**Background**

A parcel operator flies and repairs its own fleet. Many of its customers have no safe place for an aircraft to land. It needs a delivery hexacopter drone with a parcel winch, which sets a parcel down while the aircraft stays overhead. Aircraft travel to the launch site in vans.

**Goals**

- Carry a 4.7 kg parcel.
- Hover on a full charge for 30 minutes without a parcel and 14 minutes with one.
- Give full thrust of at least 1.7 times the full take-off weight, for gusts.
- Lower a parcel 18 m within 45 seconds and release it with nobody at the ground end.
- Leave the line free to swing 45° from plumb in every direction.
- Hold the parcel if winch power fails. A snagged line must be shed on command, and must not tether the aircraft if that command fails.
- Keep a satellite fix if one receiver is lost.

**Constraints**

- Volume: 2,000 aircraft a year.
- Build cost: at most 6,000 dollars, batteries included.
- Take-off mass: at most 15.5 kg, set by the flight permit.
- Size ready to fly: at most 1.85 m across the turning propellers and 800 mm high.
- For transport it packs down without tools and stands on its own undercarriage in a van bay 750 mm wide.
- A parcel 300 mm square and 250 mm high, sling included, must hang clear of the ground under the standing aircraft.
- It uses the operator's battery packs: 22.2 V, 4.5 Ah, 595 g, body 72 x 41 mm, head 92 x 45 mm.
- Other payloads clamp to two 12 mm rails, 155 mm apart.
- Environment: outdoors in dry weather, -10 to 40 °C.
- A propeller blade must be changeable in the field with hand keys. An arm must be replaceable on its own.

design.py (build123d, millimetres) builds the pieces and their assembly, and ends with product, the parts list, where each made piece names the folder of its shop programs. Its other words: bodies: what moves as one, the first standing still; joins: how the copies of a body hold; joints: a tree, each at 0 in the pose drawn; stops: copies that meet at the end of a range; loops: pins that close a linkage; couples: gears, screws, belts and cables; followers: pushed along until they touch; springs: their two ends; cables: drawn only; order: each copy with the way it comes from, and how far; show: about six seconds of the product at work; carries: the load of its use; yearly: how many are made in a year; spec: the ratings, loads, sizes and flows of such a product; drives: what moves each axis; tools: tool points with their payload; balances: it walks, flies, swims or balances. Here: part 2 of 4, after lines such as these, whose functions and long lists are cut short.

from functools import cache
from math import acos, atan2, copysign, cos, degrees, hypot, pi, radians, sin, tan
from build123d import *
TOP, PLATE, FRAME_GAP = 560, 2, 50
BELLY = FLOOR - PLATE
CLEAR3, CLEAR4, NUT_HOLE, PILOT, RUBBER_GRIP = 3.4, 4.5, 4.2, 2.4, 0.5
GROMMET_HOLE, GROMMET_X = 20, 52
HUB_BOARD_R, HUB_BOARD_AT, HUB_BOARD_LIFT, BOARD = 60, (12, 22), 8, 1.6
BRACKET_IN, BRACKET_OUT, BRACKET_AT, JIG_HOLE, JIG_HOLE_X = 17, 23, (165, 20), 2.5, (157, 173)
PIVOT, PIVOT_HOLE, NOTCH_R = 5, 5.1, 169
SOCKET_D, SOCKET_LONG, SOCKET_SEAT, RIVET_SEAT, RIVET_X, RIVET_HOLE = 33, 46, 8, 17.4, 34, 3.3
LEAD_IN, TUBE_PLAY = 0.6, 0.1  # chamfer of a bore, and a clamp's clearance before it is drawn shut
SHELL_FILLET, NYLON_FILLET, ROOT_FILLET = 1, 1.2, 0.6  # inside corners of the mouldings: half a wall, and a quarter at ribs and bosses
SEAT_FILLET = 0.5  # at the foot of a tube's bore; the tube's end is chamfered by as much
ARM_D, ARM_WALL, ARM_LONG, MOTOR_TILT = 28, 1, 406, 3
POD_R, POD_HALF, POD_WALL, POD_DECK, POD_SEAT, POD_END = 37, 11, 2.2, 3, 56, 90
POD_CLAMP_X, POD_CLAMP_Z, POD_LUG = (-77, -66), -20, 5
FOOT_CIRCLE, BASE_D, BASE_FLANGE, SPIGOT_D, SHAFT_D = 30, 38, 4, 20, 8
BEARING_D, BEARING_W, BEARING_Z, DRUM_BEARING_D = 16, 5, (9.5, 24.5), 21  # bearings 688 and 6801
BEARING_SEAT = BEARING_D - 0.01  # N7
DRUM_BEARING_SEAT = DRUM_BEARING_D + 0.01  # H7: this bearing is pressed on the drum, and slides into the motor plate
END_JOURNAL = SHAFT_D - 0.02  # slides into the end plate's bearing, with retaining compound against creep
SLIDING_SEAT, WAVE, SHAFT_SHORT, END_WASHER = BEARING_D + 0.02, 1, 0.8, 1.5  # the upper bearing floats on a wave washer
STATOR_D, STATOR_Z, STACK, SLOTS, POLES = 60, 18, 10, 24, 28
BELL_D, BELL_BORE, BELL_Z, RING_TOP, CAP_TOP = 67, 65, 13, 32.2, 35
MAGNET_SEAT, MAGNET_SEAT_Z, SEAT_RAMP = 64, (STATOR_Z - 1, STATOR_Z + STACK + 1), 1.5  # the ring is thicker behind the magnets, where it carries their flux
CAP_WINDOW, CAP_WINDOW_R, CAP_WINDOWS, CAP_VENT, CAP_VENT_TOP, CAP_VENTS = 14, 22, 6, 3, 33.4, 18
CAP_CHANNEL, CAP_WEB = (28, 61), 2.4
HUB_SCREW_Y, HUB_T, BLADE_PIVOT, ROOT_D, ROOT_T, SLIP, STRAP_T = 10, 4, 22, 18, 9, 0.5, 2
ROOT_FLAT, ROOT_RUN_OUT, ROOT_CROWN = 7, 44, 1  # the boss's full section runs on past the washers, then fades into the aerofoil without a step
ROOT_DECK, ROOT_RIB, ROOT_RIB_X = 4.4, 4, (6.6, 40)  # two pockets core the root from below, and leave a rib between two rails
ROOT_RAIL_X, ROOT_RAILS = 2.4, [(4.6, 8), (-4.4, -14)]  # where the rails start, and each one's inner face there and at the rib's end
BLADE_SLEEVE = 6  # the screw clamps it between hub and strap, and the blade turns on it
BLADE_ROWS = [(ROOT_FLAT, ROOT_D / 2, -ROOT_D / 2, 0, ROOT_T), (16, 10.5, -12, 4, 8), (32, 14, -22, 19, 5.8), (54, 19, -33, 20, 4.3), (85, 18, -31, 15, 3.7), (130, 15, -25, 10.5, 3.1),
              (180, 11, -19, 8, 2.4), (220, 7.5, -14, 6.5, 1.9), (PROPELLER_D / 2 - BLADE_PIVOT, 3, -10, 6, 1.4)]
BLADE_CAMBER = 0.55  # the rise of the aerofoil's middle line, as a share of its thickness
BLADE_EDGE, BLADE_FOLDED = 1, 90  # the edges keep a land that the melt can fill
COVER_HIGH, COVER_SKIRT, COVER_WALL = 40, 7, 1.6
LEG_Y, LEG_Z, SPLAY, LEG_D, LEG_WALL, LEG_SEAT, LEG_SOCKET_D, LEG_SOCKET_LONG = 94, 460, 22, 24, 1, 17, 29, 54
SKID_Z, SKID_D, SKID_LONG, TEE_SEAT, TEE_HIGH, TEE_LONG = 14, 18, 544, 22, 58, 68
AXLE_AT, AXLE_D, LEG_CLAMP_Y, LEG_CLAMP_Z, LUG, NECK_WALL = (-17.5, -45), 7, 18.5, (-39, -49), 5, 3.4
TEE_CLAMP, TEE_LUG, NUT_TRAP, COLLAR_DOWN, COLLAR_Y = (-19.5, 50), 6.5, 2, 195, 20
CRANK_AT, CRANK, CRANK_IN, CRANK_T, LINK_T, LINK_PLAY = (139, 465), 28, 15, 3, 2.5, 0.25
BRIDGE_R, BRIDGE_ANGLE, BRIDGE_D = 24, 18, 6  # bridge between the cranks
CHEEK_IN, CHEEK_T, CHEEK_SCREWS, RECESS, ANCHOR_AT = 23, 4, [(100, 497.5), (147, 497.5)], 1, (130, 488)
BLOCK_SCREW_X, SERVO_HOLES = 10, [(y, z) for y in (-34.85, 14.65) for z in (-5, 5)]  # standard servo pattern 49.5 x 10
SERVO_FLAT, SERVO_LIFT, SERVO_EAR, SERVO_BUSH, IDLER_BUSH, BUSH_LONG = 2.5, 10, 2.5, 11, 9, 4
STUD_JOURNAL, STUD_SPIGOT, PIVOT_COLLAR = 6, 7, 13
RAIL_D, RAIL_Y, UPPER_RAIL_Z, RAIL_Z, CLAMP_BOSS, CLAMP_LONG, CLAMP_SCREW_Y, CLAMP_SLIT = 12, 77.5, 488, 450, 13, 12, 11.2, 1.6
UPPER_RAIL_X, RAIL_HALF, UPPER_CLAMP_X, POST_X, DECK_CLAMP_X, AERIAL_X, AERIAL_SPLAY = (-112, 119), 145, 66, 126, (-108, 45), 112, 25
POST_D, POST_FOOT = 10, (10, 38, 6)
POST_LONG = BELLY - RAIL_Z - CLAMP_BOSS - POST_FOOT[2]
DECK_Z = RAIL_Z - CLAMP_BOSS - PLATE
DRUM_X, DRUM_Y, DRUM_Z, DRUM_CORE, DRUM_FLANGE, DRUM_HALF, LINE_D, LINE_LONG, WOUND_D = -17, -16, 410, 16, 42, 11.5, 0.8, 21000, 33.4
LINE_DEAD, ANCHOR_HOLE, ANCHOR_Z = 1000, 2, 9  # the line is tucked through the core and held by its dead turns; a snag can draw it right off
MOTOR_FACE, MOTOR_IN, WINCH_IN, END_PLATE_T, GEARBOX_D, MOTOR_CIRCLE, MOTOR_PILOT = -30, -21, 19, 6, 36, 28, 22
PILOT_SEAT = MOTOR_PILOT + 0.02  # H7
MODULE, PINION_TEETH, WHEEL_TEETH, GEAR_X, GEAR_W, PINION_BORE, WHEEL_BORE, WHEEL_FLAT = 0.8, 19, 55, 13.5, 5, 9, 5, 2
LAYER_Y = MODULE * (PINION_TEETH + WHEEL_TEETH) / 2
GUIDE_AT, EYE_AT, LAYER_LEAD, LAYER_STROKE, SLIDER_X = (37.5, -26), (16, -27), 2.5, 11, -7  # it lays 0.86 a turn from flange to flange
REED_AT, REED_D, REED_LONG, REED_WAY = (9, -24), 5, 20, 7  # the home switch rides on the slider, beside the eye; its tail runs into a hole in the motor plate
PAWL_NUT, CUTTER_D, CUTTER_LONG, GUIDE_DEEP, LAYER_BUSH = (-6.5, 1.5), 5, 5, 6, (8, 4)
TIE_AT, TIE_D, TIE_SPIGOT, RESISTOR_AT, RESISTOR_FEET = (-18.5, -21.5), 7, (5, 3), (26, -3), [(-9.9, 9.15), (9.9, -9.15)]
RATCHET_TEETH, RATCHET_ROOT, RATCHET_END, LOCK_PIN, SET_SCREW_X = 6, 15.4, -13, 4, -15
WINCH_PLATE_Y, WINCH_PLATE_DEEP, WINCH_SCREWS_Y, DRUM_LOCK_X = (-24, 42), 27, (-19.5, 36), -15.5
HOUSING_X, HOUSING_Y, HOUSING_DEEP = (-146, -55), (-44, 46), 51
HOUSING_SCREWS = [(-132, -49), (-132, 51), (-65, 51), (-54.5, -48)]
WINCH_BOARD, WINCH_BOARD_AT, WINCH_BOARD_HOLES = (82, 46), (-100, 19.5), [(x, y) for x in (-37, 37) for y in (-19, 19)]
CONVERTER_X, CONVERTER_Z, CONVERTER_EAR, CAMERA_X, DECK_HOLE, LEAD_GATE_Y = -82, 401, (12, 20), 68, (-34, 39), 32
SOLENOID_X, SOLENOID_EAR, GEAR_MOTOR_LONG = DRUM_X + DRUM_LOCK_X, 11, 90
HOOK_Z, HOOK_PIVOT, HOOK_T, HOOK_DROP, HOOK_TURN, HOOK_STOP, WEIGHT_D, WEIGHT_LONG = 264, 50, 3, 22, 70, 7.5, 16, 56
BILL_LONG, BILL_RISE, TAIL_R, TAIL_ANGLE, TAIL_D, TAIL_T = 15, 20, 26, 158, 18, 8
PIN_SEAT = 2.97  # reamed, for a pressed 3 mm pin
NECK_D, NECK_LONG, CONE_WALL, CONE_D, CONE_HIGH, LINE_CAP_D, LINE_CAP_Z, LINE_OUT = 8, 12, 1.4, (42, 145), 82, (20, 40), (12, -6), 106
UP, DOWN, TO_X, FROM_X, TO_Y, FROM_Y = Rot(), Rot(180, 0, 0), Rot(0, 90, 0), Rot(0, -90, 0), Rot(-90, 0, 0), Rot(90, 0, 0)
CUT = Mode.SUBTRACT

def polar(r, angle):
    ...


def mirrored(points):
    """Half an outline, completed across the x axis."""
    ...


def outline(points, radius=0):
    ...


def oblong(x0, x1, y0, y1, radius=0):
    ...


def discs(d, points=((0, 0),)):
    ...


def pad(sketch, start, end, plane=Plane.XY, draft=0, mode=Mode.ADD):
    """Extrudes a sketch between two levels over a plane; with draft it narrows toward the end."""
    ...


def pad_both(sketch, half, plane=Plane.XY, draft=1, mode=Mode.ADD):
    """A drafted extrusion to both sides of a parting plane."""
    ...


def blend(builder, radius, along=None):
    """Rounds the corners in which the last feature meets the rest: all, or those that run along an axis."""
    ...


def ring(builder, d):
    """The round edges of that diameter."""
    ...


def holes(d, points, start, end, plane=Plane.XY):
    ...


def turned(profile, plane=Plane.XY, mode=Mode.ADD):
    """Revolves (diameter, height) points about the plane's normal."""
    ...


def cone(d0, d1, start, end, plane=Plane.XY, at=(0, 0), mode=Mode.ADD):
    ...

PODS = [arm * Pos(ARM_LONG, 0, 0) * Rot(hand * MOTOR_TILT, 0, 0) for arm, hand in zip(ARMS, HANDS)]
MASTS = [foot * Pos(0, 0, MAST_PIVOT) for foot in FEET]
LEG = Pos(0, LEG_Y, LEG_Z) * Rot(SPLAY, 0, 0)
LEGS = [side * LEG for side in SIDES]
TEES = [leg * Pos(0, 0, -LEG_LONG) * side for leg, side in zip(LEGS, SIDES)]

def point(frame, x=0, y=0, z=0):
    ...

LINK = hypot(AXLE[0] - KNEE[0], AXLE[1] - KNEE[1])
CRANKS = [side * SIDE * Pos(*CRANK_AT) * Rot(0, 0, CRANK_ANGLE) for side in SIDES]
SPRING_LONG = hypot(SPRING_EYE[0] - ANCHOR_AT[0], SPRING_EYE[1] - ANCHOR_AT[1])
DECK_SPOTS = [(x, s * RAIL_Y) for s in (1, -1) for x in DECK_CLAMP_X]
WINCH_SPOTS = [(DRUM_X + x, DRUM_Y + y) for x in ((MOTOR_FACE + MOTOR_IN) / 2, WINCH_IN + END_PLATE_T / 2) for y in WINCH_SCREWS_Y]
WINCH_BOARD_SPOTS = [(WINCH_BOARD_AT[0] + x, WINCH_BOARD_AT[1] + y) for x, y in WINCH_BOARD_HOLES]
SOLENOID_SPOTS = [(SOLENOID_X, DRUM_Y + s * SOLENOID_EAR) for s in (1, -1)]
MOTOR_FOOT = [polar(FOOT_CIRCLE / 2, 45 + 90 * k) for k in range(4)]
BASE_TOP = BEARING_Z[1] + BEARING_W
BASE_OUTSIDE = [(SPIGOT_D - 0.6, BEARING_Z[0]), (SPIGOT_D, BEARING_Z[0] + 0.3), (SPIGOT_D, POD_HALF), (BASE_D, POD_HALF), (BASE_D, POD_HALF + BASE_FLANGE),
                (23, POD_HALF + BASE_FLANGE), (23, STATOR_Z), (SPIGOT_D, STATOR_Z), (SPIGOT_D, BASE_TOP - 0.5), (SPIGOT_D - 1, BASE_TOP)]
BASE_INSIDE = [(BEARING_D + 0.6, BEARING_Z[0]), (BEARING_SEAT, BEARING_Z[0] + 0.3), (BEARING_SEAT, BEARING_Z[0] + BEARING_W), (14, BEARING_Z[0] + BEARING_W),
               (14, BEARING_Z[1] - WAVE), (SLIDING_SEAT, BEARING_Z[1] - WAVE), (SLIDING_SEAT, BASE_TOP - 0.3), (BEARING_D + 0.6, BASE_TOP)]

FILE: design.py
CAP_OUTSIDE = [(10.4, BASE_TOP), (10.4, BASE_TOP + 0.6), (BELL_BORE - 0.04, BASE_TOP + 0.6), (BELL_BORE - 0.04, RING_TOP), (BELL_D, RING_TOP), (BELL_D, CAP_TOP - 0.5), (BELL_D - 4, CAP_TOP)]
CAP_INSIDE = [(SHAFT_D - 0.03, BASE_TOP), (SHAFT_D - 0.03, CAP_TOP - 0.5), (SHAFT_D + 1, CAP_TOP)]
SHAFT_OUTSIDE = [(SHAFT_D - 0.8, BEARING_Z[0] + SHAFT_SHORT), (SHAFT_D, BEARING_Z[0] + SHAFT_SHORT + 0.4), (SHAFT_D, CAP_TOP), (10, CAP_TOP), (10, CAP_TOP + 3), (9, CAP_TOP + 3.5)]
WASHER_OUTSIDE = [(SHAFT_D - 0.5, -0.5), (SHAFT_D - 0.1, -0.3), (SHAFT_D - 0.1, 0), (10.4, 0), (10.4, END_WASHER)]
RING_OUTSIDE = [(BELL_D, BELL_Z), (BELL_D, RING_TOP)]
RING_SKIRT = [(BELL_BORE, BELL_Z), (BELL_BORE, MAGNET_SEAT_Z[0] - SEAT_RAMP), (MAGNET_SEAT, MAGNET_SEAT_Z[0])]
RING_INSIDE = [(MAGNET_SEAT, MAGNET_SEAT_Z[1]), (BELL_BORE, MAGNET_SEAT_Z[1] + 0.5), (BELL_BORE, RING_TOP - 0.4), (BELL_BORE + 0.6, RING_TOP)]
CAP_VENT_ANGLES = [360 * (k + 0.5) / CAP_VENTS for k in range(CAP_VENTS)]
CAP_WINDOW_SPOTS = [polar(CAP_WINDOW_R, 360 * k / CAP_WINDOWS) for k in range(CAP_WINDOWS)]  # two of them take the tips of the blade screws
HUB_SCREWS, BLADE_SPOTS = [(0, HUB_SCREW_Y), (0, -HUB_SCREW_Y)], [(BLADE_PIVOT, 0), (-BLADE_PIVOT, 0)]


def make_motor_base():
    with BuildPart() as base:
        turned(BASE_OUTSIDE + BASE_INSIDE[::-1])
        holes(3, MOTOR_FOOT, POD_HALF, POD_HALF + BASE_FLANGE)
    return base.part


def make_stator():
    with BuildPart() as stator:
        with BuildSketch(Plane.XY.offset(STATOR_Z)):
            Circle(STATOR_D / 2)
            Circle(STATOR_D / 2 - 1.2, mode=CUT)
            with PolarLocations(STATOR_D / 2, SLOTS, 180 / SLOTS):
                Rectangle(4, 1.6, mode=CUT)
            Circle(20)
            with PolarLocations(24.3, SLOTS):
                Rectangle(10, 4.4)
            Circle(SPIGOT_D / 2 + 0.025, mode=CUT)
        extrude(amount=STACK)
        turned([(41, STATOR_Z - 1.6), (56, STATOR_Z - 1.6), (56, STATOR_Z + STACK + 1.4), (41, STATOR_Z + STACK + 1.4)])  # windings
    return stator.part


def make_magnet_ring():
    with BuildPart() as ring:
        with BuildSketch(Plane.XY.offset(STATOR_Z - 0.5)):
            Circle(MAGNET_SEAT / 2 - 0.025)
            Circle(STATOR_D / 2 + 0.35, mode=CUT)
            with PolarLocations(STATOR_D / 2, POLES):
                Rectangle(3.4, 1, mode=CUT)
        extrude(amount=STACK + 1)
    return ring.part


def make_rotor_ring():
    with BuildPart() as ring:
        turned(RING_OUTSIDE + (RING_SKIRT + RING_INSIDE)[::-1])
    return ring.part


def make_bell_cap():
    inner, outer = CAP_CHANNEL
    with BuildPart() as cap:
        turned(CAP_OUTSIDE + CAP_INSIDE[::-1])
        holes(CAP_WINDOW, CAP_WINDOW_SPOTS, BASE_TOP, CAP_TOP)
        turned([(inner, BASE_TOP), (outer, BASE_TOP), (outer, CAP_TOP - CAP_WEB), (inner, CAP_TOP - CAP_WEB)], mode=CUT)
        with BuildSketch(Plane.XY.offset(BASE_TOP)):  # vents round the rim, which throw the cooling air out
            with PolarLocations(BELL_D / 2, CAP_VENTS, CAP_VENT_ANGLES[0]):
                SlotCenterToCenter(BELL_D - outer + 1, CAP_VENT)
        extrude(amount=CAP_VENT_TOP - BASE_TOP, mode=CUT)
        holes(3, HUB_SCREWS, BASE_TOP, CAP_TOP)
    return cap.part


def make_motor_shaft():
    low, high = SHAFT_OUTSIDE[0][1], SHAFT_OUTSIDE[-1][1]
    with BuildPart() as shaft:
        turned([(0, low), *SHAFT_OUTSIDE, (0, high)])
        holes(4, [(0, 0)], low, low + 8.5)
    return shaft.part


def make_shaft_washer():
    with BuildPart() as washer:  # its pilot centres it in the bearing; it clamps both inner rings and their spacer against the cap
        turned([(4.2, WASHER_OUTSIDE[0][1]), *WASHER_OUTSIDE, (4.2, END_WASHER)])
    return washer.part


# ---------------------------------------------------------------- Propeller
def lozenge(middle, end):
    with BuildSketch() as sketch:
        slope = degrees(acos((middle - end) / BLADE_PIVOT))
        a, b = polar(middle, slope), polar(end, slope)
        Polygon(*mirrored([(BLADE_PIVOT + b[0], b[1]), a, (-a[0], a[1]), (-BLADE_PIVOT - b[0], b[1])]), align=None)
        Circle(middle)
        add(discs(2 * end, BLADE_SPOTS))
    return sketch.sketch


def make_propeller_hub():
    with BuildPart() as hub:
        pad(lozenge(15, 8), 0, HUB_T)
        holes(10.1, [(0, 0)], 0, HUB_T)
        holes(CLEAR3, HUB_SCREWS, 0, HUB_T)
        holes(4, BLADE_SPOTS, 0, HUB_T)
    return hub.part


def make_hub_strap():
    with BuildPart() as strap:
        pad(lozenge(10, 7), 0, STRAP_T)
        holes(4.2, BLADE_SPOTS, 0, STRAP_T)
        holes(10, [(0, 0)], 0, STRAP_T)
    return strap.part


def blade_section(row, hand):
    x, lead, trail, twist, thick = row
    at = lambda y, z: Vector(x, hand * y, y * tan(radians(twist)) + z)
    root = (1 + cos(pi * min(1, (x - ROOT_FLAT) / (ROOT_RUN_OUT - ROOT_FLAT)))) / 2  # 1 at the boss, 0 in the aerofoil
    crest, edge, crown = lead + 0.38 * (trail - lead), (BLADE_EDGE + root * (thick - BLADE_EDGE)) / 2, root * ROOT_CROWN
    camber = (1 - root) * x / (x + 30) * BLADE_CAMBER * thick
    rim = [at(lead - crown, edge), at(crest, camber + thick / 2), at(trail + crown, edge), at(trail, 0),
           at(trail + crown, -edge), at(crest, camber - thick / 2), at(lead - crown, -edge), at(lead, 0), at(lead - crown, edge)]
    return Face(Wire([Edge.make_spline(rim[k:k + 3], parameters=[0, 0.5, 1]) for k in range(0, 8, 2)]))


def faired_rows(count=25):
    """The blade's table, faired to evenly spaced stations."""
    spans = [row[0] for row in BLADE_ROWS]
    curves = [Edge.make_spline([(row[0], row[k]) for row in BLADE_ROWS], parameters=spans) for k in range(1, 5)]
    stations = [spans[0] + (spans[-1] - spans[0]) * k / (count - 1) for k in range(count)]
    return [(x, *[curve.geom_adaptor().Value(x).Y() for curve in curves]) for x in stations]


def root_pocket(sections, near, far):
    """The room between the root's rib and one of its rails, under a deck of even thickness."""
    (start, end), rib = ROOT_RIB_X, copysign(ROOT_RIB / 2, near)
    with BuildPart() as pocket:
        loft([Pos(0, 0, -ROOT_DECK) * face for face in (Pos(-ROOT_FLAT, 0, 0) * sections[0], *sections)])
        pad(outline([(start, rib), (end, rib), (end, far), (ROOT_RAIL_X, near)], NYLON_FILLET), -ROOT_T, ROOT_T / 2, draft=1, mode=Mode.INTERSECT)
        fillet(pocket.faces().sort_by(Axis.Z)[-1].edges(), ROOT_FILLET)
    return pocket.part


def blade(hand):
    sections = [blade_section(row, hand) for row in faired_rows()]
    with BuildPart() as wing:
        loft(sections)
        extrude(sections[0], ROOT_FLAT, dir=(-1, 0, 0))
        revolve(wing.faces().sort_by(Axis.X)[0].split(Plane.XZ, Keep.BOTTOM), Axis.Z, 180)  # the boss's round back
        add([root_pocket(sections, hand * near, hand * far) for near, far in ROOT_RAILS], mode=CUT)
        holes(BLADE_SLEEVE + 0.2, [(0, 0)], -ROOT_T, ROOT_T)
    return wing.part


def make_blade_ccw():
    return blade(1)


def make_blade_cw():
    return blade(-1)


# ---------------------------------------------------------------- Landing gear
def block_profile():
    (inner, _), (outer, _) = CHEEK_SCREWS
    return outline([(69, 479.5), (86, 479.5), (87, 493.5), (outer + 4.5, 493.5), (outer + 4.5, BELLY), (outer - 4.5, BELLY), (outer - 5, 496.5), (inner + 5, 496.5),
                    (inner + 4.5, BELLY), (inner - 4.5, BELLY), (inner - 5, 496.5), (69, 496.5)], 1)


def make_retract_block():
    with BuildPart() as block:
        pad(block_profile(), -CHEEK_IN, CHEEK_IN)
        holes(RAIL_D + 0.5, [(RAIL_Y, UPPER_RAIL_Z)], -CHEEK_IN, CHEEK_IN)
        for side in (1, -1):
            holes(3, CHEEK_SCREWS, side * CHEEK_IN, side * (CHEEK_IN - 7))
            holes(4, [(y, side * BLOCK_SCREW_X) for y, _ in CHEEK_SCREWS], -BELLY, -490, Plane.XZ)
    return block.part


def cheek_outline(foot):
    return outline([(88, 502), (158, 502), *foot, (101, 452), (87, 452)], 3.5)


def make_servo_cheek():
    with BuildPart() as cheek:
        pad(cheek_outline([(158, 455), (110, 455)]), 0, CHEEK_T)
        holes(CLEAR3, CHEEK_SCREWS, 0, CHEEK_T)
        holes(4, [(LEG_Y, LEG_Z), ANCHOR_AT], 0, CHEEK_T)
        holes(SERVO_BUSH, [CRANK_AT], 0, CHEEK_T)
        holes(3, SERVO_SPOTS, 0, CHEEK_T)
        pad(oblong(104, 122, 477, 492, 4), 0, CHEEK_T, mode=CUT)
        pad(oblong(138, 152, 477, 491, 4), 0, CHEEK_T, mode=CUT)
    return cheek.part


SERVO_SPOTS = [(CRANK_AT[0] + y, CRANK_AT[1] + z) for y, z in SERVO_HOLES]


def cheek_recesses():
    return [outline([(108, 494), (155, 494), (155, 483), (151, 473), (124, 473)], 3.5), outline([(90, 492), (104, 492), (97.5, 467), (90, 467)], 3.2)]


def make_idler_cheek():
    with BuildPart() as cheek:
        pad(cheek_outline([(158, 483), (146, 456), (132, 456), (114, 482), (105, 482)]), 0, CHEEK_T)
        for face in (0, CHEEK_T):
            for recess in cheek_recesses():
                pad(recess, face - RECESS, face + RECESS, mode=CUT)
        holes(CLEAR3, CHEEK_SCREWS, 0, CHEEK_T)
        holes(PIVOT_HOLE, [(LEG_Y, LEG_Z), ANCHOR_AT], 0, CHEEK_T)
        holes(STUD_SPIGOT, [CRANK_AT], 0, CHEEK_T)
    return cheek.part


BRIDGE_AT = polar(BRIDGE_R, BRIDGE_ANGLE)


def crank_blank():
    with BuildSketch() as sketch:
        add(outline([(0, 0), (CRANK, 0), BRIDGE_AT]))
        offset(amount=4.5)
        Circle(7)
    pad(sketch.sketch, 0, CRANK_T)
    holes(4, [(CRANK, 0)], 0, CRANK_T)
    holes(3.1, [BRIDGE_AT], 0, CRANK_T)


def flatted(d, flat):
    with BuildSketch() as sketch:
        Circle(d / 2)
        Rectangle(d, 2 * flat, mode=Mode.INTERSECT)
    return sketch.sketch


def crank_bore():
    return flatted(SHAFT_D + 0.05, SERVO_FLAT + 0.04)


def make_drive_crank():
    with BuildPart() as crank:
        crank_blank()
        pad(crank_bore(), 0, CRANK_T, mode=CUT)
    return crank.part


def make_idler_crank():
    with BuildPart() as crank:
        crank_blank()
        holes(IDLER_BUSH, [(0, 0)], 0, CRANK_T)
    return crank.part


LINK_RECESS, LINK_RECESS_ENDS = (6, 0.6), [(9, 0), (LINK - 9, 0)]


def make_retract_link():
    with BuildPart() as link:
        with BuildSketch():
            SlotCenterPoint((LINK / 2, 0), (LINK, 0), 10)
        extrude(amount=LINK_T)
        holes(PIVOT_HOLE, [(0, 0), (LINK, 0)], 0, LINK_T)
        with BuildSketch(Plane.XY.offset(LINK_T)):
            SlotCenterPoint((LINK / 2, 0), LINK_RECESS_ENDS[1], LINK_RECESS[0])
        extrude(amount=-LINK_RECESS[1], mode=CUT)
    return link.part


AXLE_HALF = CRANK_IN + CRANK_T
AXLE_OUTSIDE = [(AXLE_D - 0.5, -AXLE_HALF), (AXLE_D - 0.06, 0.3 - AXLE_HALF), (AXLE_D - 0.06, AXLE_HALF - 0.3), (AXLE_D - 0.5, AXLE_HALF)]
CHEEK_OUT, LINK_IN, STUD_FACE = CHEEK_IN + CHEEK_T, AXLE_HALF + LINK_PLAY, CRANK_IN + BUSH_LONG + LINK_PLAY
STUD_OUTSIDE = [(STUD_JOURNAL - 0.8, CRANK_IN - 0.5), (STUD_JOURNAL - 0.04, CRANK_IN - 0.1), (STUD_JOURNAL - 0.04, STUD_FACE), (PIVOT_COLLAR, STUD_FACE), (PIVOT_COLLAR, CHEEK_IN),
                (STUD_SPIGOT - 0.03, CHEEK_IN), (STUD_SPIGOT - 0.03, CHEEK_OUT - 0.7), (STUD_SPIGOT - 0.6, CHEEK_OUT - 0.4)]
SERVO_BUSH_OUTSIDE = [(PIVOT_COLLAR, LINK_IN), (PIVOT_COLLAR, CHEEK_IN), (SERVO_BUSH + 0.04, CHEEK_IN), (SERVO_BUSH + 0.04, CHEEK_OUT - 0.3), (SERVO_BUSH - 0.6, CHEEK_OUT)]
STUD_THREAD = 6


def make_link_axle():
    with BuildPart() as axle:
        turned([(0, -AXLE_HALF), *AXLE_OUTSIDE, (0, AXLE_HALF)])
        for side in (1, -1):
            holes(4, [(0, 0)], side * AXLE_HALF, side * (AXLE_HALF - 5))
    return axle.part


def make_crank_stud():
    low, high = STUD_OUTSIDE[0][1], STUD_OUTSIDE[-1][1]
    with BuildPart() as stud:  # a screw draws its collar against the cheek, so that no thread is bent
        turned([(0, low), *STUD_OUTSIDE, (0, high)])
        holes(4, [(0, 0)], high - STUD_THREAD, high)
    return stud.part


def make_servo_bush():
    with BuildPart() as bush:  # pressed in up to its collar
        turned([(SHAFT_D + 0.03, LINK_IN), *SERVO_BUSH_OUTSIDE, (SHAFT_D + 0.03, CHEEK_OUT)])
    return bush.part


def make_servo_case():
    with BuildPart() as case:
        pad(oblong(-30.3, 10.1, -10, 10, 1), -7.5, 29.2)
        for z in (-2.5, 6, 23):  # seams of the gear case and the end cap
            pad(oblong(-31, 11, -11, 11) - oblong(-29.9, 9.7, -9.6, 9.6, 1), z, z + 0.5, mode=CUT)
        pad(oblong(-37.7, 17.5, -10, 10, 1.5), 0, SERVO_EAR)
        pad(discs(13), -7.5, -9.1)
        holes(3.2, SERVO_HOLES, 0, SERVO_EAR)
        holes(SHAFT_D + 0.1, [(0, 0)], -10, 0)
    return case.part


def make_servo_output():
    reach = SERVO_LIFT + CHEEK_IN + CHEEK_T - AXLE_HALF
    with BuildPart() as output:
        pad(discs(SHAFT_D - 0.04), 0, -reach)
        pad(flatted(SHAFT_D - 0.04, SERVO_FLAT), -reach, -reach - CRANK_T)
    return output.part


def horn():
    """A strut on the socket, its end square to the path of the cranks' bridge."""
    bridge = LEG.inverse() * CRANKS[0] * Rot(0, 0, BRIDGE_ANGLE) * Pos(BRIDGE_R, -BRIDGE_D / 2)
    root, tip, heel = [tuple(point(bridge, *p)[1:]) for p in ((-2.5, -13), (-2.5, 0), (2.5, 0))]
    return outline([(12, root[1]), root, tip, heel, (12, heel[1])], 0.6)


def socket_slit():
    with BuildPart() as slit:
        pad(oblong(-1.1, 1.1, 8, 25), -LEG_SOCKET_LONG, -28, draft=0.6)
    return slit.part


def neck_pocket():
    half, top = LEG_SOCKET_D / 2 - NECK_WALL, -5.8
    with BuildPart() as pocket:
        pad(oblong(-half, half, 2.8 - LEG_SEAT, top, 2), -16, 12, Plane.XZ, 0.6)
        pad(outline(mirrored([(20, half + 1), (-1, half + 1), (-12, 2)])).rotate(Axis.Z, 90), 0, -LEG_SEAT, mode=Mode.INTERSECT)
        split(bisect_by=Plane((0, -5, top), z_dir=(0, 2, -1)))  # its floor follows the neck's slope
        fillet(pocket.edges().filter_by(lambda e: e.center().Y < 0), SHELL_FILLET)
    return pocket.part


def make_leg_socket(drilled=True):
    r, bore = LEG_SOCKET_D / 2, LEG_D + TUBE_PLAY
    with BuildPart() as socket:
        pad(discs(LEG_SOCKET_D), 0, -LEG_SOCKET_LONG)  # the barrel keeps its width, and tapers into the pivot's boss
        with BuildPart(mode=Mode.INTERSECT):
            pad_both(outline([(-5, 0), (5, 0), (r + 1, -LEG_SEAT), (r + 1, -60), (-r - 1, -60), (-r - 1, -LEG_SEAT)]), r + 1, Plane.YZ)
        with BuildPart():
            pad_both(discs(12), CHEEK_IN - 0.2, Plane.YZ)
        blend(socket, NYLON_FILLET)
        add(neck_pocket(), mode=CUT)
        pad_both(discs(12, [AXLE_AT]), AXLE_HALF - 0.5, Plane.YZ)
        pad_both(oblong(AXLE_AT[0], -6, AXLE_AT[1] - 2, AXLE_AT[1] + 2), 11, Plane.YZ)
        with BuildPart():
            pad_both(oblong(11, 23, -LEG_SOCKET_LONG + 0.5, -34.5, 2), LUG, Plane.YZ)
            pad_both(horn(), 3, Plane.YZ)
        blend(socket, NYLON_FILLET, Axis.Z)
        turned([(0, -LEG_SEAT), (bore, -LEG_SEAT), (bore, LEAD_IN - LEG_SOCKET_LONG), (bore + 2 * LEAD_IN, -LEG_SOCKET_LONG), (0, -LEG_SOCKET_LONG)], mode=CUT)
        fillet(ring(socket, bore).sort_by(Axis.Z)[-1], SEAT_FILLET)
        add(socket_slit(), mode=CUT)
        for at, d in (((0, 0), PIVOT), (AXLE_AT, AXLE_D)):  # cored, and reamed afterwards
            turned([(0, -23), (d - 0.3, -23), (d - 0.8, 0), (d - 0.3, 23), (0, 23)], Plane.YZ.shift_origin((0, *at)), CUT)
        if drilled:
            holes(PIVOT_HOLE, [(0, 0)], -25, 25, Plane.YZ)
            holes(AXLE_D, [AXLE_AT], -25, 25, Plane.YZ)
            holes(CLEAR3, [(LEG_CLAMP_Y, z) for z in LEG_CLAMP_Z], -8, 8, Plane.YZ)
    return socket.part


def make_spring_collar(drilled=True):
    bore = LEG_D + TUBE_PLAY
    with BuildPart() as collar:
        pad_both(discs(LEG_SOCKET_D), 5)
        pad_both(oblong(-LUG, LUG, 11, COLLAR_Y + 4.5, 1), 4)
        turned([(0, -5), (bore + 2 * LEAD_IN, -5), (bore, LEAD_IN - 5), (bore, 5 - LEAD_IN), (bore + 2 * LEAD_IN, 5), (0, 5)], mode=CUT)
        for side in (1, -1):
            pad(oblong(-1.6, 1.6, 8, 28), side * 5, 0, draft=1, mode=CUT)
        if drilled:
            holes(CLEAR3, [(COLLAR_Y, 0)], -8, 8, Plane.YZ)
    return collar.part


def make_leg_spring():
    wire, start, coils, pitch = 0.9, 12, 28, 2.8
    with BuildPart() as spring:  # the coils are drawn as ridges
        ridges = [(d, start + pitch * (k + part)) for k in range(coils) for d, part in ((7, 0), (9, 0.5))]
        end = start + coils * pitch
        turned([(0, 2.2), (wire, 2.2), (wire, start - 2), *ridges, (7, end), (wire, end + 2), (wire, end + 8), (4, end + 8), (4, end + 14), (wire, end + 14), (wire, SPRING_LONG - 3.2), (0, SPRING_LONG - 3.2)])
        for z, bore in ((0, 3.05), (SPRING_LONG, PIVOT + 0.05)):
            pad(discs(bore + 2.4, [(0, z)]), -0.6, 0.6, Plane.YZ)
            holes(bore, [(0, z)], -1, 1, Plane.YZ)
    return spring.part


def tee_slit():
    with BuildPart() as slit:
        pad(oblong(-27, -8, -1.1, 1.1), TEE_HIGH, 34, draft=0.6)
    return slit.part


def make_skid_tee(drilled=True):
    barrel, bore, floor = SKID_D + 5, LEG_D + TUBE_PLAY, 19
    with BuildPart() as tee:
        pad(discs(barrel), -TEE_LONG / 2, TEE_LONG / 2, Plane.YZ)
        turned([(0, 0), (barrel - 3, 0), (barrel - 1, 8), (LEG_SOCKET_D, TEE_SEAT - 3), (LEG_SOCKET_D, TEE_HIGH), (0, TEE_HIGH)])
        blend(tee, NYLON_FILLET)
        pad_both(outline([(-26, 10), (26, 10), (13, 28), (-13, 28)]), 1.25, Plane.XZ)  # gussets
        with BuildPart():
            pad_both(oblong(TEE_CLAMP[0] - 5.5, -11, TEE_CLAMP[1] - 6, TEE_CLAMP[1] + 6, 2), TEE_LUG, Plane.XZ)
        blend(tee, NYLON_FILLET)
        for side in (1, -1):  # either pocket keeps the nut from turning
            pad(Pos(*TEE_CLAMP) * hexagon(7.2), side * TEE_LUG, side * (TEE_LUG - NUT_TRAP), Plane.XZ, 1, CUT)
        turned([(0, barrel / 2), (floor, barrel / 2), (LEG_D - 2.2, TEE_SEAT - 5), (LEG_D - 2, TEE_SEAT), (bore, TEE_SEAT), (bore, TEE_HIGH - LEAD_IN),
                (bore + 2 * LEAD_IN, TEE_HIGH), (0, TEE_HIGH)], mode=CUT)
        fillet(ring(tee, floor), NYLON_FILLET)
        fillet(ring(tee, bore).sort_by(Axis.Z)[0], SEAT_FILLET)
        turned([(0, -TEE_LONG / 2), (SKID_D + 0.7, -TEE_LONG / 2), (SKID_D + 0.05, 0), (SKID_D + 0.7, TEE_LONG / 2), (0, TEE_LONG / 2)], Plane.YZ, CUT)
        add(tee_slit(), mode=CUT)
        if drilled:
            holes(CLEAR4, [TEE_CLAMP], -8, 8, Plane.XZ)
    return tee.part


def make_skid_pad():
    d = 2 * SKID_Z
    with BuildPart() as foot:
        turned([(0, 0), (SKID_D - RUBBER_GRIP, 0), (SKID_D - RUBBER_GRIP, -26), (22, -26), (23, -20), (d, -17), (d, -3), (d - 6, 3), (0, 3)])
        fillet(foot.edges().filter_by(GeomType.CIRCLE).filter_by(lambda e: e.radius > 10 and e.center().Z > -19), 2)
        turned([(d, -8.6), (d - 1.2, -9.6), (d - 1.2, -10.4), (d, -11.4)], mode=CUT)
    return foot.part


# ---------------------------------------------------------------- Rails
def clamp_profile():
    with BuildSketch() as profile:
        Circle(RAIL_D / 2 + 2)
        add(oblong(-4.5, 4.5, 0, CLAMP_BOSS, 0.5))
        add(oblong(0, CLAMP_SCREW_Y + 3.8, -3.2, 4.8, 0.5))
        Circle((RAIL_D + TUBE_PLAY) / 2, mode=CUT)
    return profile.sketch


def make_rail_clamp():
    with BuildPart() as clamp:
        pad(clamp_profile(), -CLAMP_LONG / 2, CLAMP_LONG / 2, Plane.YZ)
        pad(oblong(-CLAMP_LONG, CLAMP_LONG, 0, 20), -CLAMP_SLIT / 2, CLAMP_SLIT / 2, mode=CUT)
        holes(4, [(0, 0)], 0, CLAMP_BOSS)
        holes(3, [(0, CLAMP_SCREW_Y)], 0, 6)
        holes(CLEAR3, [(0, CLAMP_SCREW_Y)], 0, -6)
    return clamp.part


POST_OUTSIDE = [(POST_D - 0.8, 0), (POST_D, 0.4), (POST_D, POST_LONG)]
POST_FOOT_HOLES = [(y, POST_FOOT[2] / 2) for y in (8, -8)]


def make_rail_post():
    with BuildPart() as post:
        turned([(CLEAR4, 0), *POST_OUTSIDE, (CLEAR4, POST_LONG)])
    return post.part


def make_post_foot():
    wide, long, high = POST_FOOT
    with BuildPart() as foot:
        pad(oblong(-wide / 2, wide / 2, -long / 2, long / 2), 0, high)
        holes(CLEAR4, [(0, 0)], 0, high)
        holes(JIG_HOLE, POST_FOOT_HOLES, -wide, wide, Plane.YZ)
    return foot.part


def make_rail_cap():
    with BuildPart() as cap:
        turned([(0, 0), (RAIL_D - RUBBER_GRIP, 0), (RAIL_D - RUBBER_GRIP, -10), (RAIL_D + 4, -10), (RAIL_D + 3.6, 3), (0, 3)])
        fillet(cap.edges().group_by(Axis.Z)[-1], 3)
    return cap.part


def make_link_antenna():
    with BuildPart() as aerial:
        pad(discs(4), -5, 0)
        pad(discs(9), 0, 5)
        with Locations((0, 0, 7)):
            Sphere(5.5)
        turned([(0, 0), (9, 0), (13, 14), (12, 40), (8, 72), (0, 73)], Plane(Pos(0, 0, 7) * Rot(0, -20, 0)))
    return aerial.part

# ---------------------------------------------------------------- Winch
def make_winch_deck():
    wing = RAIL_Y + 7
    front, rear = DECK_CLAMP_X
    with BuildPart() as deck:
        pad(outline(mirrored([(HOUSING_X[0] - 1, 57), (front - 12, 57), (front - 8, wing), (front + 8, wing), (front + 12, 57), (rear - 16, 57), (rear - 9, wing), (rear + 9, wing), (rear + 16, 20), (CAMERA_X + 18, 18)]), 4), 0, PLATE)
        holes(CLEAR4, DECK_SPOTS, 0, PLATE)
        holes(CLEAR3, WINCH_SPOTS + WINCH_BOARD_SPOTS, 0, PLATE)
        holes(NUT_HOLE, HOUSING_SCREWS + SOLENOID_SPOTS, 0, PLATE)
        holes(CLEAR4, [(SOLENOID_X, DRUM_Y)], 0, PLATE)
        holes(16, [(CAMERA_X, 0)], 0, PLATE)
        holes(GROMMET_HOLE, [DECK_HOLE], 0, PLATE)
    return deck.part


def housing_body(inset):
    with BuildPart() as body:
        pad(oblong(HOUSING_X[0] + inset, HOUSING_X[1] - inset, HOUSING_Y[0] + inset, HOUSING_Y[1] - inset, 6 - inset), 0, inset - HOUSING_DEEP, draft=1)
        fillet(body.edges().group_by(Axis.Z)[0], 3.5 - inset)
    return body.part


CONVERTER = Pos(CONVERTER_X, HOUSING_Y[0], DECK_Z) * Rot(1, 0, 0) * Pos(0, 0, CONVERTER_Z - DECK_Z) * FROM_Y  # on the drafted wall
CONVERTER_EARS = [(s * CONVERTER_EAR[0], CONVERTER_EAR[1]) for s in (1, -1)]


def housing_openings():
    drop, r = DRUM_Z - DECK_Z, GEARBOX_D / 2 + 0.6
    with BuildPart() as openings:
        pad(outline([(DRUM_Y - r - 4.5, 30), (DRUM_Y + r + 4.5, 30), (DRUM_Y + r, drop - r), (DRUM_Y - r, drop - r)], 15), HOUSING_X[1] - 6, HOUSING_X[1] + 5, Plane.YZ)  # round the gearbox
        pad(oblong(HOUSING_X[1] - 5, HOUSING_X[1] + 2, LEAD_GATE_Y - 7.5, LEAD_GATE_Y + 7.5), 0, -22, draft=4)  # leads
    return openings.part


def make_winch_housing(drilled=True):
    with BuildPart() as housing:
        add(housing_body(0))
        for x, y in HOUSING_SCREWS:
            pad(oblong(x - 8, x + 4.5, y - 6.5, y + 6.5, 1.5), 0, -COVER_WALL)
        add(housing_body(COVER_WALL), mode=CUT)
        add(housing_openings(), mode=CUT)
        holes(CLEAR3, HOUSING_SCREWS, 0, -COVER_WALL)
        if drilled:
            holes(CLEAR3, CONVERTER_EARS, -3, 1, Plane(Pos(0, 0, -DECK_Z) * CONVERTER))
        with BuildSketch(Plane.XY.offset(-HOUSING_DEEP)):  # vents and drain
            with Locations((WINCH_BOARD_AT[0], 1)):
                with GridLocations(9, 40, 8, 2):
                    SlotOverall(26, 3, rotation=90)
        extrude(amount=COVER_WALL, mode=CUT)
    return housing.part


def winch_plate_outline():
    (near, far), top, foot = WINCH_PLATE_Y, DECK_Z - DRUM_Z, GUIDE_AT[1] - 4.5
    return outline([(near, top), (near, -WINCH_PLATE_DEEP), (far, foot), (far, top)], 1.5)


def winch_plate(inside, outside, seat, lightening):
    """What both plates share; the tie bar and the guide rod dowel them to each other."""
    inward = 1 if outside > inside else -1
    pad(winch_plate_outline(), inside, outside)
    turned([(0, inside), (seat + 0.8, inside), (seat, inside + 0.4 * inward), (seat, inside + BEARING_W * inward), (0, inside + BEARING_W * inward)], mode=CUT)
    holes(LAYER_BUSH[0], [(LAYER_Y, 0)], inside, inside + LAYER_BUSH[1] * inward)
    holes(TIE_SPIGOT[0], [TIE_AT, (LAYER_Y, 0)], inside, outside)
    holes(LIGHTENING_D, lightening, inside, outside)
    holes(3, [(y, (inside + outside) / 2) for y in WINCH_SCREWS_Y], DRUM_Z - DECK_Z, DRUM_Z - DECK_Z + 7, Plane.XZ)


GEARBOX_SPOTS = [polar(MOTOR_CIRCLE / 2, 45 + 90 * k) for k in range(4)]
LIGHTENING_D, MOTOR_PLATE_HOLES, END_PLATE_HOLES = 12, [(26, 16), (21, -19), (33.5, -13)], [(26, 16), (22, -19), (-16, 7), (-16, -7), (10.5, 17.5)]


def make_motor_plate():
    with BuildPart() as plate:
        winch_plate(MOTOR_IN, MOTOR_FACE, DRUM_BEARING_SEAT, MOTOR_PLATE_HOLES)
        turned([(0, MOTOR_FACE), (PILOT_SEAT + 0.8, MOTOR_FACE), (PILOT_SEAT, MOTOR_FACE + 0.4), (PILOT_SEAT, MOTOR_FACE + 2.8), (19, MOTOR_FACE + 2.8), (19, DRUM_START), (0, DRUM_START)], mode=CUT)
        holes(CLEAR3, GEARBOX_SPOTS, MOTOR_FACE, MOTOR_IN)
        holes(4, [GUIDE_AT], MOTOR_IN - GUIDE_DEEP, MOTOR_IN)
        holes(3.8, [GUIDE_AT], MOTOR_IN - GUIDE_DEEP - 0.6, MOTOR_IN)
        holes(REED_WAY, [REED_AT], MOTOR_FACE, MOTOR_IN)
    return plate.part


def make_end_plate():
    with BuildPart() as plate:
        winch_plate(WINCH_IN, WINCH_IN + END_PLATE_T, BEARING_SEAT, END_PLATE_HOLES)
        holes(4.03, [GUIDE_AT], WINCH_IN, WINCH_IN + END_PLATE_T)
        holes(14, [(0, 0)], WINCH_IN, WINCH_IN + END_PLATE_T)
        holes(3, ENCODER_EARS + RESISTOR_SPOTS, WINCH_IN, WINCH_IN + END_PLATE_T)
    return plate.part


TIE_HALF, TIE_THREAD = (WINCH_IN - MOTOR_IN) / 2, 10
TIE_END = [(TIE_SPIGOT[0] - 0.6, TIE_HALF + TIE_SPIGOT[1]), (TIE_SPIGOT[0] - 0.03, TIE_HALF + TIE_SPIGOT[1] - 0.3), (TIE_SPIGOT[0] - 0.03, TIE_HALF), (TIE_D, TIE_HALF)]


def make_tie_bar():
    end = TIE_END[0][1]
    with BuildPart() as bar:
        turned(mirrored([(0, end), *TIE_END]))
        for side in (1, -1):
            holes(3, [(0, 0)], side * end, side * (end - TIE_THREAD))
    return bar.part


ENCODER_EARS, RESISTOR_SPOTS = [(0, 13), (0, -13)], [(RESISTOR_AT[0] + x, RESISTOR_AT[1] + y) for x, y in RESISTOR_FEET]
DRUM_START, DRUM_END = MOTOR_IN - BEARING_W, WINCH_IN + BEARING_W
DRUM_OUTSIDE = [(11.2, DRUM_START), (12, DRUM_START + 0.4), (12, MOTOR_IN), (14.5, MOTOR_IN), (14.5, 0.5 - WINCH_IN), (DRUM_FLANGE, 0.5 - WINCH_IN), (DRUM_FLANGE, GEAR_X),
                (PINION_BORE + 0.04, GEAR_X), (PINION_BORE + 0.04, WINCH_IN - 0.1), (END_JOURNAL, WINCH_IN - 0.1), (END_JOURNAL, DRUM_END - 0.4), (SHAFT_D - 0.8, DRUM_END)]
DRUM_SCREW_ANGLE, COUPLING_DEEP = 180, 18


def radial(angle):
    return Plane((0, 0, SET_SCREW_X), z_dir=(*polar(1, angle), 0))


def ratchet_gaps():
    """Each runs down a long ramp to a square face, so that the pin catches a running drum."""
    gap = oblong(-LOCK_PIN / 2 - 0.05, DRUM_FLANGE / 2 - 4, RATCHET_ROOT, DRUM_FLANGE / 2 + 1.6, 1.6)
    return [Rot(0, 0, 360 * k / RATCHET_TEETH) * gap for k in range(RATCHET_TEETH)]


def make_winch_drum():
    with BuildPart() as drum:
        turned([(0, DRUM_START), *DRUM_OUTSIDE, (0, DRUM_END)])
        turned([(DRUM_CORE, -DRUM_HALF), (DRUM_FLANGE, -DRUM_HALF), (DRUM_FLANGE, DRUM_HALF), (DRUM_CORE, DRUM_HALF)], mode=CUT)
        holes(SHAFT_D + 0.03, [(0, 0)], DRUM_START, DRUM_START + COUPLING_DEEP)  # the hollow journal is the motor's coupling
        holes(4.1, [(0, 0)], DRUM_END - 2, DRUM_END)
        for gap in ratchet_gaps():
            pad(gap, MOTOR_IN, RATCHET_END, mode=CUT)
        holes(ANCHOR_HOLE, [(0, ANCHOR_Z)], -DRUM_CORE, DRUM_CORE, Plane.YZ)
        holes(4, [(0, 0)], 0, 13, radial(DRUM_SCREW_ANGLE))
        holes(CLEAR4, [(0, 0)], 13, DRUM_FLANGE / 2, radial(DRUM_SCREW_ANGLE))
    return drum.part


BACKLASH = 0.08


def gear(teeth, bore):
    pitch_r = MODULE * teeth / 2
    base, root, tip = pitch_r * cos(radians(20)), pitch_r - 1.25 * MODULE, pitch_r + MODULE
    involute = lambda r: tan(acos(min(base / r, 1))) - acos(min(base / r, 1))
    half = lambda r: degrees((pi * MODULE / 2 - BACKLASH) / 2 / pitch_r + involute(pitch_r) - involute(r))
    low = max(base, root)
    with BuildPart() as wheel:
        with BuildSketch():
            with BuildLine():
                for k in range(teeth):
                    at = lambda r, side, step=0: polar(r, 360 * (k + step) / teeth + side * half(r))
                    for side in (1, -1):
                        ThreePointArc(at(low, side), at((low + tip) / 2, side), at(tip, side))
                        if low > root:
                            Line(at(root, side), at(low, side))
                    Line(at(tip, -1), at(tip, 1))
                    Line(at(root, 1), at(root, -1, 1))
            make_face()
            add(bore, mode=CUT)
        extrude(amount=GEAR_W)
    return wheel.part


def make_drum_pinion():
    return gear(PINION_TEETH, discs(PINION_BORE))


def wheel_bore():
    return flatted(WHEEL_BORE + 0.04, WHEEL_FLAT + 0.02)


def make_layer_wheel():
    return gear(WHEEL_TEETH, wheel_bore())


def make_reversing_screw():
    low, high = PAWL_NUT[0] - LAYER_STROKE, PAWL_NUT[1] + LAYER_STROKE
    with BuildPart() as screw:  # the crossed groove is drawn as rings
        grooves = [(d, (low + high) / 2 + k * LAYER_LEAD + dz) for k in range(-4, 5) for d, dz in ((7, -0.5), (5.6, -0.35), (5.6, 0.35), (7, 0.5))]
        turned([(0, DRUM_START), (3.96, DRUM_START), (3.96, MOTOR_IN + 0.2), (9, MOTOR_IN + 0.2), (9, low), (7, low), *grooves, (7, high), (9, high), (9, GEAR_X + 0.3),
                (3.96, GEAR_X + 0.3), (3.96, DRUM_END), (0, DRUM_END)])
        pad(flatted(WHEEL_BORE, WHEEL_FLAT), GEAR_X + 0.3, WINCH_IN - 0.1)
    return screw.part


def make_line_slider():
    (x, y), guide = EYE_AT, (-9.5, 7)
    with BuildPart() as slider:
        with BuildSketch(Plane.XY.offset(PAWL_NUT[0])):
            SlotArc(Edge.make_line((LAYER_Y, 0), GUIDE_AT), 8)
            add(oblong(REED_AT[0], GUIDE_AT[0], y, y + CUTTER_LONG, 1))
            add(discs(13, [(LAYER_Y, 0)]))
            add(discs(REED_D + 2.4, [REED_AT]))
        extrude(amount=PAWL_NUT[1] - PAWL_NUT[0])
        holes(7.1, [(LAYER_Y, 0)], *PAWL_NUT)
        pad(discs(7.4, [GUIDE_AT]), *guide)
        holes(4.1, [GUIDE_AT], *guide)
        pad(discs(CUTTER_D + 3, [(x, 0)]), -y - CUTTER_LONG, -y, Plane.XZ)
        holes(CUTTER_D, [(x, 0)], -y - CUTTER_LONG, -y, Plane.XZ)
        holes(REED_D - 0.03, [REED_AT], *PAWL_NUT)  # a light press fit, which spares the reed's glass
    return slider.part


def make_line_cutter():
    with BuildPart() as cutter:  # the line runs through a flared ceramic eye, inside a loop of heating wire
        turned([(3.6, 0), (CUTTER_D, 0), (CUTTER_D, CUTTER_LONG), (CUTTER_D + 2, CUTTER_LONG), (CUTTER_D + 2, CUTTER_LONG + 1), (3.6, CUTTER_LONG + 1), (2, CUTTER_LONG - 1), (2, 2)])
    return cutter.part


def make_brake_resistor():
    with BuildPart() as resistor:
        pad(oblong(-7, 7, -13.5, 13.5), 0, 14)
        for x in (-3.6, 0, 3.6):  # fins
            pad(oblong(x - 0.9, x + 0.9, -14, 14), 12, 14, mode=CUT)
        for x, y in RESISTOR_FEET:
            pad(oblong(0, 1.4 * x, y - 4, y + 4), 0, 2)
        holes(3.2, RESISTOR_FEET, 0, 2)
        pad(discs(2, [(0, 7)]), -22, 22, Plane.XZ)  # terminals
    return resistor.part


def make_gear_motor():
    end, can = -GEAR_MOTOR_LONG, GEARBOX_D - 0.2
    with BuildPart() as motor:
        turned([(0, end - 2), (11.5, end - 2), (11.5, end), (can - 2, end), (can, end + 1), (can, -33.4), (can - 0.6, -33), (GEARBOX_D, -32.6), (GEARBOX_D, 0), (MOTOR_PILOT, 0), (MOTOR_PILOT, 2.5),
                (SHAFT_D + 0.1, 2.5), (SHAFT_D + 0.1, -7), (0, -7)])
        for x in (11.8, -11.8):  # terminals
            pad(oblong(x - 0.25, x + 0.25, -1.6, 1.6), end, end - 6)
        holes(3, GEARBOX_SPOTS, 0, -7)
    return motor.part


def make_gear_motor_shaft():
    with BuildPart() as shaft:
        pad(discs(SHAFT_D), -7, 20)
        pad(oblong(-5, -3, -4, 4), 5, 20, mode=CUT)
    return shaft.part


def make_solenoid():
    with BuildPart() as coil:
        pad(oblong(-6.5, 6.5, -15, 15, 3), 0, 2)
        pad(discs(13), 2, 28)
        holes(CLEAR3, [(0, SOLENOID_EAR), (0, -SOLENOID_EAR)], 0, 2)
        turned([(0, 0), (LOCK_PIN + 0.1, 0), (LOCK_PIN + 0.1, 6), (6.1, 6), (6.1, 25), (0, 25)], mode=CUT)
    return coil.part


def make_solenoid_pin():
    with BuildPart() as pin:
        turned([(0, -10), (LOCK_PIN - 0.6, -10), (LOCK_PIN, -9.7), (LOCK_PIN, 6), (6, 6), (6, 20), (0, 20)])
    return pin.part


def make_drum_encoder():
    with BuildPart() as sensor:
        pad(oblong(-9, 9, -17, 17, 3), 0, 2)
        holes(CLEAR3, ENCODER_EARS, 0, 2)
    return sensor.part


def make_converter():
    with BuildPart() as case:
        pad(oblong(-22.5, 22.5, -16, 16, 1), 0, 14)
        for x, y in CONVERTER_EARS:
            pad(oblong(x - 3.2, x + 3.2, 0, y + 3.2, 3), 0, 2)
        for k in range(-3, 4):
            pad(oblong(-23, 23, 4 * k - 1, 4 * k + 1), 12, 14, mode=CUT)
        holes(CLEAR3, CONVERTER_EARS, 0, 2)
    return case.part


def make_camera():
    with BuildPart() as camera:
        pad(oblong(-15, 15, -15, 15, 3), 0, 26)
        fillet(camera.edges().group_by(Axis.Z)[-1], 2)
        turned([(0, 0), (13, 0), (13, -8), (10, -8), (9, -7), (0, -7)])
    return camera.part


def make_camera_damper():
    with BuildPart() as damper:
        pad(oblong(-15, 15, -15, 15, 3), 0, 4)
        holes(16, [(0, 0)], 0, 4)
    return damper.part


WEIGHT_OUTSIDE = [(WEIGHT_D - 3, -WEIGHT_LONG), (WEIGHT_D, 1.5 - WEIGHT_LONG), (WEIGHT_D, -NECK_LONG), (NECK_D, -NECK_LONG), (NECK_D, -0.6), (NECK_D - 1.2, 0)]
EYE_PIN_Z, EYE_BORE, EYE_DEEP, SLOT_TOP = -18, 5, 23, 14 - HOOK_PIVOT
HOOK_PINS_Z = (-HOOK_PIVOT, HOOK_STOP - HOOK_PIVOT, EYE_PIN_Z)


def make_hook_weight():
    with BuildPart() as weight:
        turned([(0, -WEIGHT_LONG), *WEIGHT_OUTSIDE, (0, 0)])
        pad(oblong(-HOOK_T / 2 - 0.2, HOOK_T / 2 + 0.2, -11, 11), -WEIGHT_LONG, SLOT_TOP, mode=CUT)
        turned([(0, 0), (EYE_BORE + 1, 0), (EYE_BORE, -0.5), (EYE_BORE, -EYE_DEEP), (0, -EYE_DEEP)], mode=CUT)  # the line's spliced eye goes round the top pin
        holes(PIN_SEAT, [(0, z) for z in HOOK_PINS_Z], -11, 11, Plane.YZ)
    return weight.part


def cone_shell(diameters, top, bottom):
    """The outline of a conical shell, from the top's outside round to its inside."""
    slope = (diameters[1] - diameters[0]) / (top - bottom)
    wall = CONE_WALL * hypot(2, slope)
    return [(diameters[0], top), (diameters[1], bottom), (diameters[1] - wall, bottom), (diameters[0] + slope * CONE_WALL - wall, top - CONE_WALL)]


CONE_TOP = CONE_WALL - NECK_LONG


def make_hook_cone():
    with BuildPart() as shade:  # it shields the hook from snags, and shows the pilot where the line ends
        turned([(NECK_D + 0.2, CONE_TOP), *cone_shell(CONE_D, CONE_TOP, CONE_TOP - CONE_HIGH), (NECK_D + 0.2, -NECK_LONG)])
        fillet(shade.edges().filter_by(GeomType.CIRCLE).group_by(Axis.Z)[-2].sort_by(SortBy.RADIUS)[-1], SHELL_FILLET)
    return shade.part


def make_line_cap():
    top = LINE_CAP_Z[0]
    with BuildPart() as cap:
        turned([(2.5, top), *cone_shell(LINE_CAP_D, *LINE_CAP_Z), (NECK_D + 3.6, top - CONE_WALL), (NECK_D + 3.1, CONE_TOP), (NECK_D + 0.45, CONE_TOP), (NECK_D + 0.05, top - CONE_WALL), (2.5, top - CONE_WALL)])
    return cap.part


TAIL_AT = polar(TAIL_R, TAIL_ANGLE)


def make_parcel_hook():
    x, rise = polar(BILL_LONG, 180 - BILL_RISE)
    with BuildPart() as hook:
        with BuildSketch():  # the sling hangs under the pivot; once it is slack the weighted tail tips the hook open, and the bill slopes down
            add(outline([(6.5, 0), (12, 0), (12, -HOOK_DROP), (0, -HOOK_DROP - 6), (x - 1.5, rise - HOOK_DROP - 4), (x, rise - HOOK_DROP), (0, -HOOK_DROP), (6.5, 3 - HOOK_DROP)], 1.5))
            SlotArc(Edge.make_line((0, 0), TAIL_AT), 11)
            Circle(12.5)
            SlotArc(Edge.make_circle(HOOK_STOP, start_angle=90 - HOOK_TURN, end_angle=90), 3.2, mode=CUT)
            Circle(1.6, mode=CUT)
        extrude(amount=HOOK_T)
        holes(PIN_SEAT, [TAIL_AT], 0, HOOK_T)
    return hook.part


def make_tail_weight():
    with BuildPart() as weight:
        turned([(PIN_SEAT, 0), (TAIL_D, 0), (TAIL_D, TAIL_T - 1), (TAIL_D - 2, TAIL_T), (PIN_SEAT, TAIL_T)])
    return weight.part


def make_winch_board():
    with BuildPart() as board:
        pad(oblong(-WINCH_BOARD[0] / 2, WINCH_BOARD[0] / 2, -WINCH_BOARD[1] / 2, WINCH_BOARD[1] / 2), 0, BOARD)
        holes(3.2, WINCH_BOARD_HOLES, 0, BOARD)
    return board.part


# ---------------------------------------------------------------- Standard parts
def hexagon(flats):
    with BuildSketch() as sketch:
        RegularPolygon(flats / 2, 6, major_radius=False)
    return sketch.sketch


def make_button_screw(d, long):
    head, high, key = {3: (5.7, 1.65, 2), 4: (7.6, 2.2, 2.5)}[d]
    with BuildPart() as screw:
        turned([(0, -long), (0.8 * d, -long), (d, 0.12 * d - long), (d, 0), (head, 0), (head, 0.15 * high), (0.85 * head, 0.6 * high), (0.55 * head, high), (0, high)])
        pad(hexagon(key), 0.3 * high, high, mode=CUT)
    return screw.part


def make_cap_screw(d, long):
    head, key = {3: (5.5, 2.5), 4: (7, 3)}[d]
    with BuildPart() as screw:
        turned([(0, -long), (0.8 * d, -long), (d, 0.12 * d - long), (d, 0), (head, 0), (head, 0.9 * d), (0.9 * head, d), (0, d)])
        pad(hexagon(key), 0.45 * d, d, mode=CUT)
    return screw.part


def make_tapping_screw(long):
    with BuildPart() as screw:
        turned([(0, -long), (0.6, -long), (2.9, 2.3 - long), (2.9, 0), (5.5, 0), (5.5, 1.4), (3.6, 2.4), (0, 2.4)])
        pad(hexagon(2.2), 1.1, 2.4, mode=CUT)
    return screw.part


def make_shoulder_screw(d, long, thread, high):
    with BuildPart() as screw:
        turned([(0, -long - thread), (d - 1, -long - thread), (d - 1, -long), (d - 0.02, -long), (d - 0.02, 0), (2 * d - 1, 0), (2 * d - 1, high - 0.4), (2 * d - 1.8, high), (0, high)])
        pad(hexagon(d / 2), 0.3 * high, high, mode=CUT)
    return screw.part


def make_thumb_screw():
    with BuildPart() as screw:
        turned([(0, -16), (3, -16), (3, 0), (5, 0), (5, 3), (10, 3), (10, 5.5), (0, 5.5)])  # without its knurl
    return screw.part


def make_wing_screw():
    with BuildPart() as screw:
        turned([(0, -16), (4, -16), (4, 0), (11, 0), (8, 9), (0, 9)])
        pad(outline([(-3, 2), (3, 2), (11, 7), (11, 13), (-11, 13), (-11, 7)], 1.5), -1.5, 1.5, Plane.YZ)
    return screw.part


def make_set_screw():
    with BuildPart() as screw:
        turned([(0, -10), (3.1, -10), (4, -9.5), (4, 0), (0, 0)])
        pad(hexagon(2), -2.5, 0, mode=CUT)
    return screw.part


def make_lock_nut(d):
    flats, body, high = {3: (5.5, 2.4, 4), 4: (7, 3.2, 5)}[d]
    with BuildPart() as nut:
        pad(hexagon(flats), 0, body)
        cone(0.94 * flats, 0.8 * flats, body, high)
        holes(d, [(0, 0)], 0, high)
    return nut.part


def make_press_nut():
    with BuildPart() as nut:  # the shank's knurl, 4.7 over its teeth, cuts into the laminate; it is drawn at the hole's size
        turned([(3, -1.5), (NUT_HOLE + 0.04, -1.5), (NUT_HOLE + 0.04, 0), (5.6, 0), (5.6, 1.5), (3, 1.5)])
    return nut.part


def make_blind_rivet():
    back = ARM_D / 2 - ARM_WALL - RIVET_SEAT - 0.1
    with BuildPart() as rivet:
        turned([(2, 1.1), (4.4, 0.9), (6.4, 0.3), (6.4, 0), (3.2, 0), (3.2, back), (4.6, back - 0.6), (4.6, back - 1.4), (3.4, back - 3), (2, back - 3)])
    return rivet.part


def make_sleeve(bore, outside, long, edge=0):
    """Tubes, spacers, washers, bushes and bearing rings; rods and pins without a bore."""
    with BuildPart() as sleeve:
        turned([(bore, 0), (outside, 0), (outside, long), (bore, long)])
        if edge:
            chamfer(sleeve.edges().filter_by(GeomType.CIRCLE).group_by(SortBy.RADIUS)[-1], edge)
    return sleeve.part


# ---------------------------------------------------------------- Places
def on(frames, *places):
    return [frame * place for frame in frames for place in places]


def level(points, z, turn=UP):
    return [Pos(x, y, z) * turn for x, y in points]


REARWARD = (1, -1)  # both servos sit behind their legs


def layer(frames, start, end):
    return [frame * Pos(0, 0, min(s * start, s * end)) for frame, s in zip(frames, REARWARD)]


def facing(frames, points, *faces):
    return [frame * Pos(x, y, s * z) * (UP if s * z > 0 else DOWN) for frame, s in zip(frames, REARWARD) for z in faces for x, y in points]


FRONT_ARMS, OTHER_ARMS = (2, 3), (0, 1, 4, 5)
OUTWARD = lambda y: Rot(0, 0, 0 if y > 0 else 180)
RAILS_Y = (RAIL_Y, -RAIL_Y)
UPPER_CLAMPS = [Pos(s * UPPER_CLAMP_X, y, UPPER_RAIL_Z) * OUTWARD(y) for y in RAILS_Y for s in (1, -1)]
POST_CLAMPS = [Pos(s * POST_X, y, RAIL_Z) * OUTWARD(y) for y in RAILS_Y for s in (1, -1)]
DECK_CLAMPS = [Pos(x, y, RAIL_Z) * OUTWARD(y) * Rot(0, 180, 0) for x, y in DECK_SPOTS]
AERIALS = [Pos(AERIAL_X, s * RAIL_Y, UPPER_RAIL_Z) * Rot(180 + s * AERIAL_SPLAY, 0, 0) for s in (1, -1)]
CLAMPS = UPPER_CLAMPS + POST_CLAMPS + DECK_CLAMPS + [aerial * OUTWARD(y) for aerial, y in zip(AERIALS, RAILS_Y)]
MAST_CLAMPS = [mast * turn for mast, turn in zip(MASTS, (TO_Y, FROM_Y, TO_Y))]
POD_CLAMPS = on(PODS, *[Pos(x, 0, POD_CLAMP_Z) * FROM_Y for x in POD_CLAMP_X])
LEG_CLAMPS = on(LEGS, *[Pos(0, LEG_CLAMP_Y, z) * FROM_X for z in LEG_CLAMP_Z])
COLLAR_CLAMPS = on(LEGS, Pos(0, COLLAR_Y, -COLLAR_DOWN) * FROM_X)
TEE_CLAMPS = [tee * Pos(TEE_CLAMP[0], 0, TEE_CLAMP[1]) * turn for tee, turn in zip(TEES, (TO_Y, FROM_Y))]
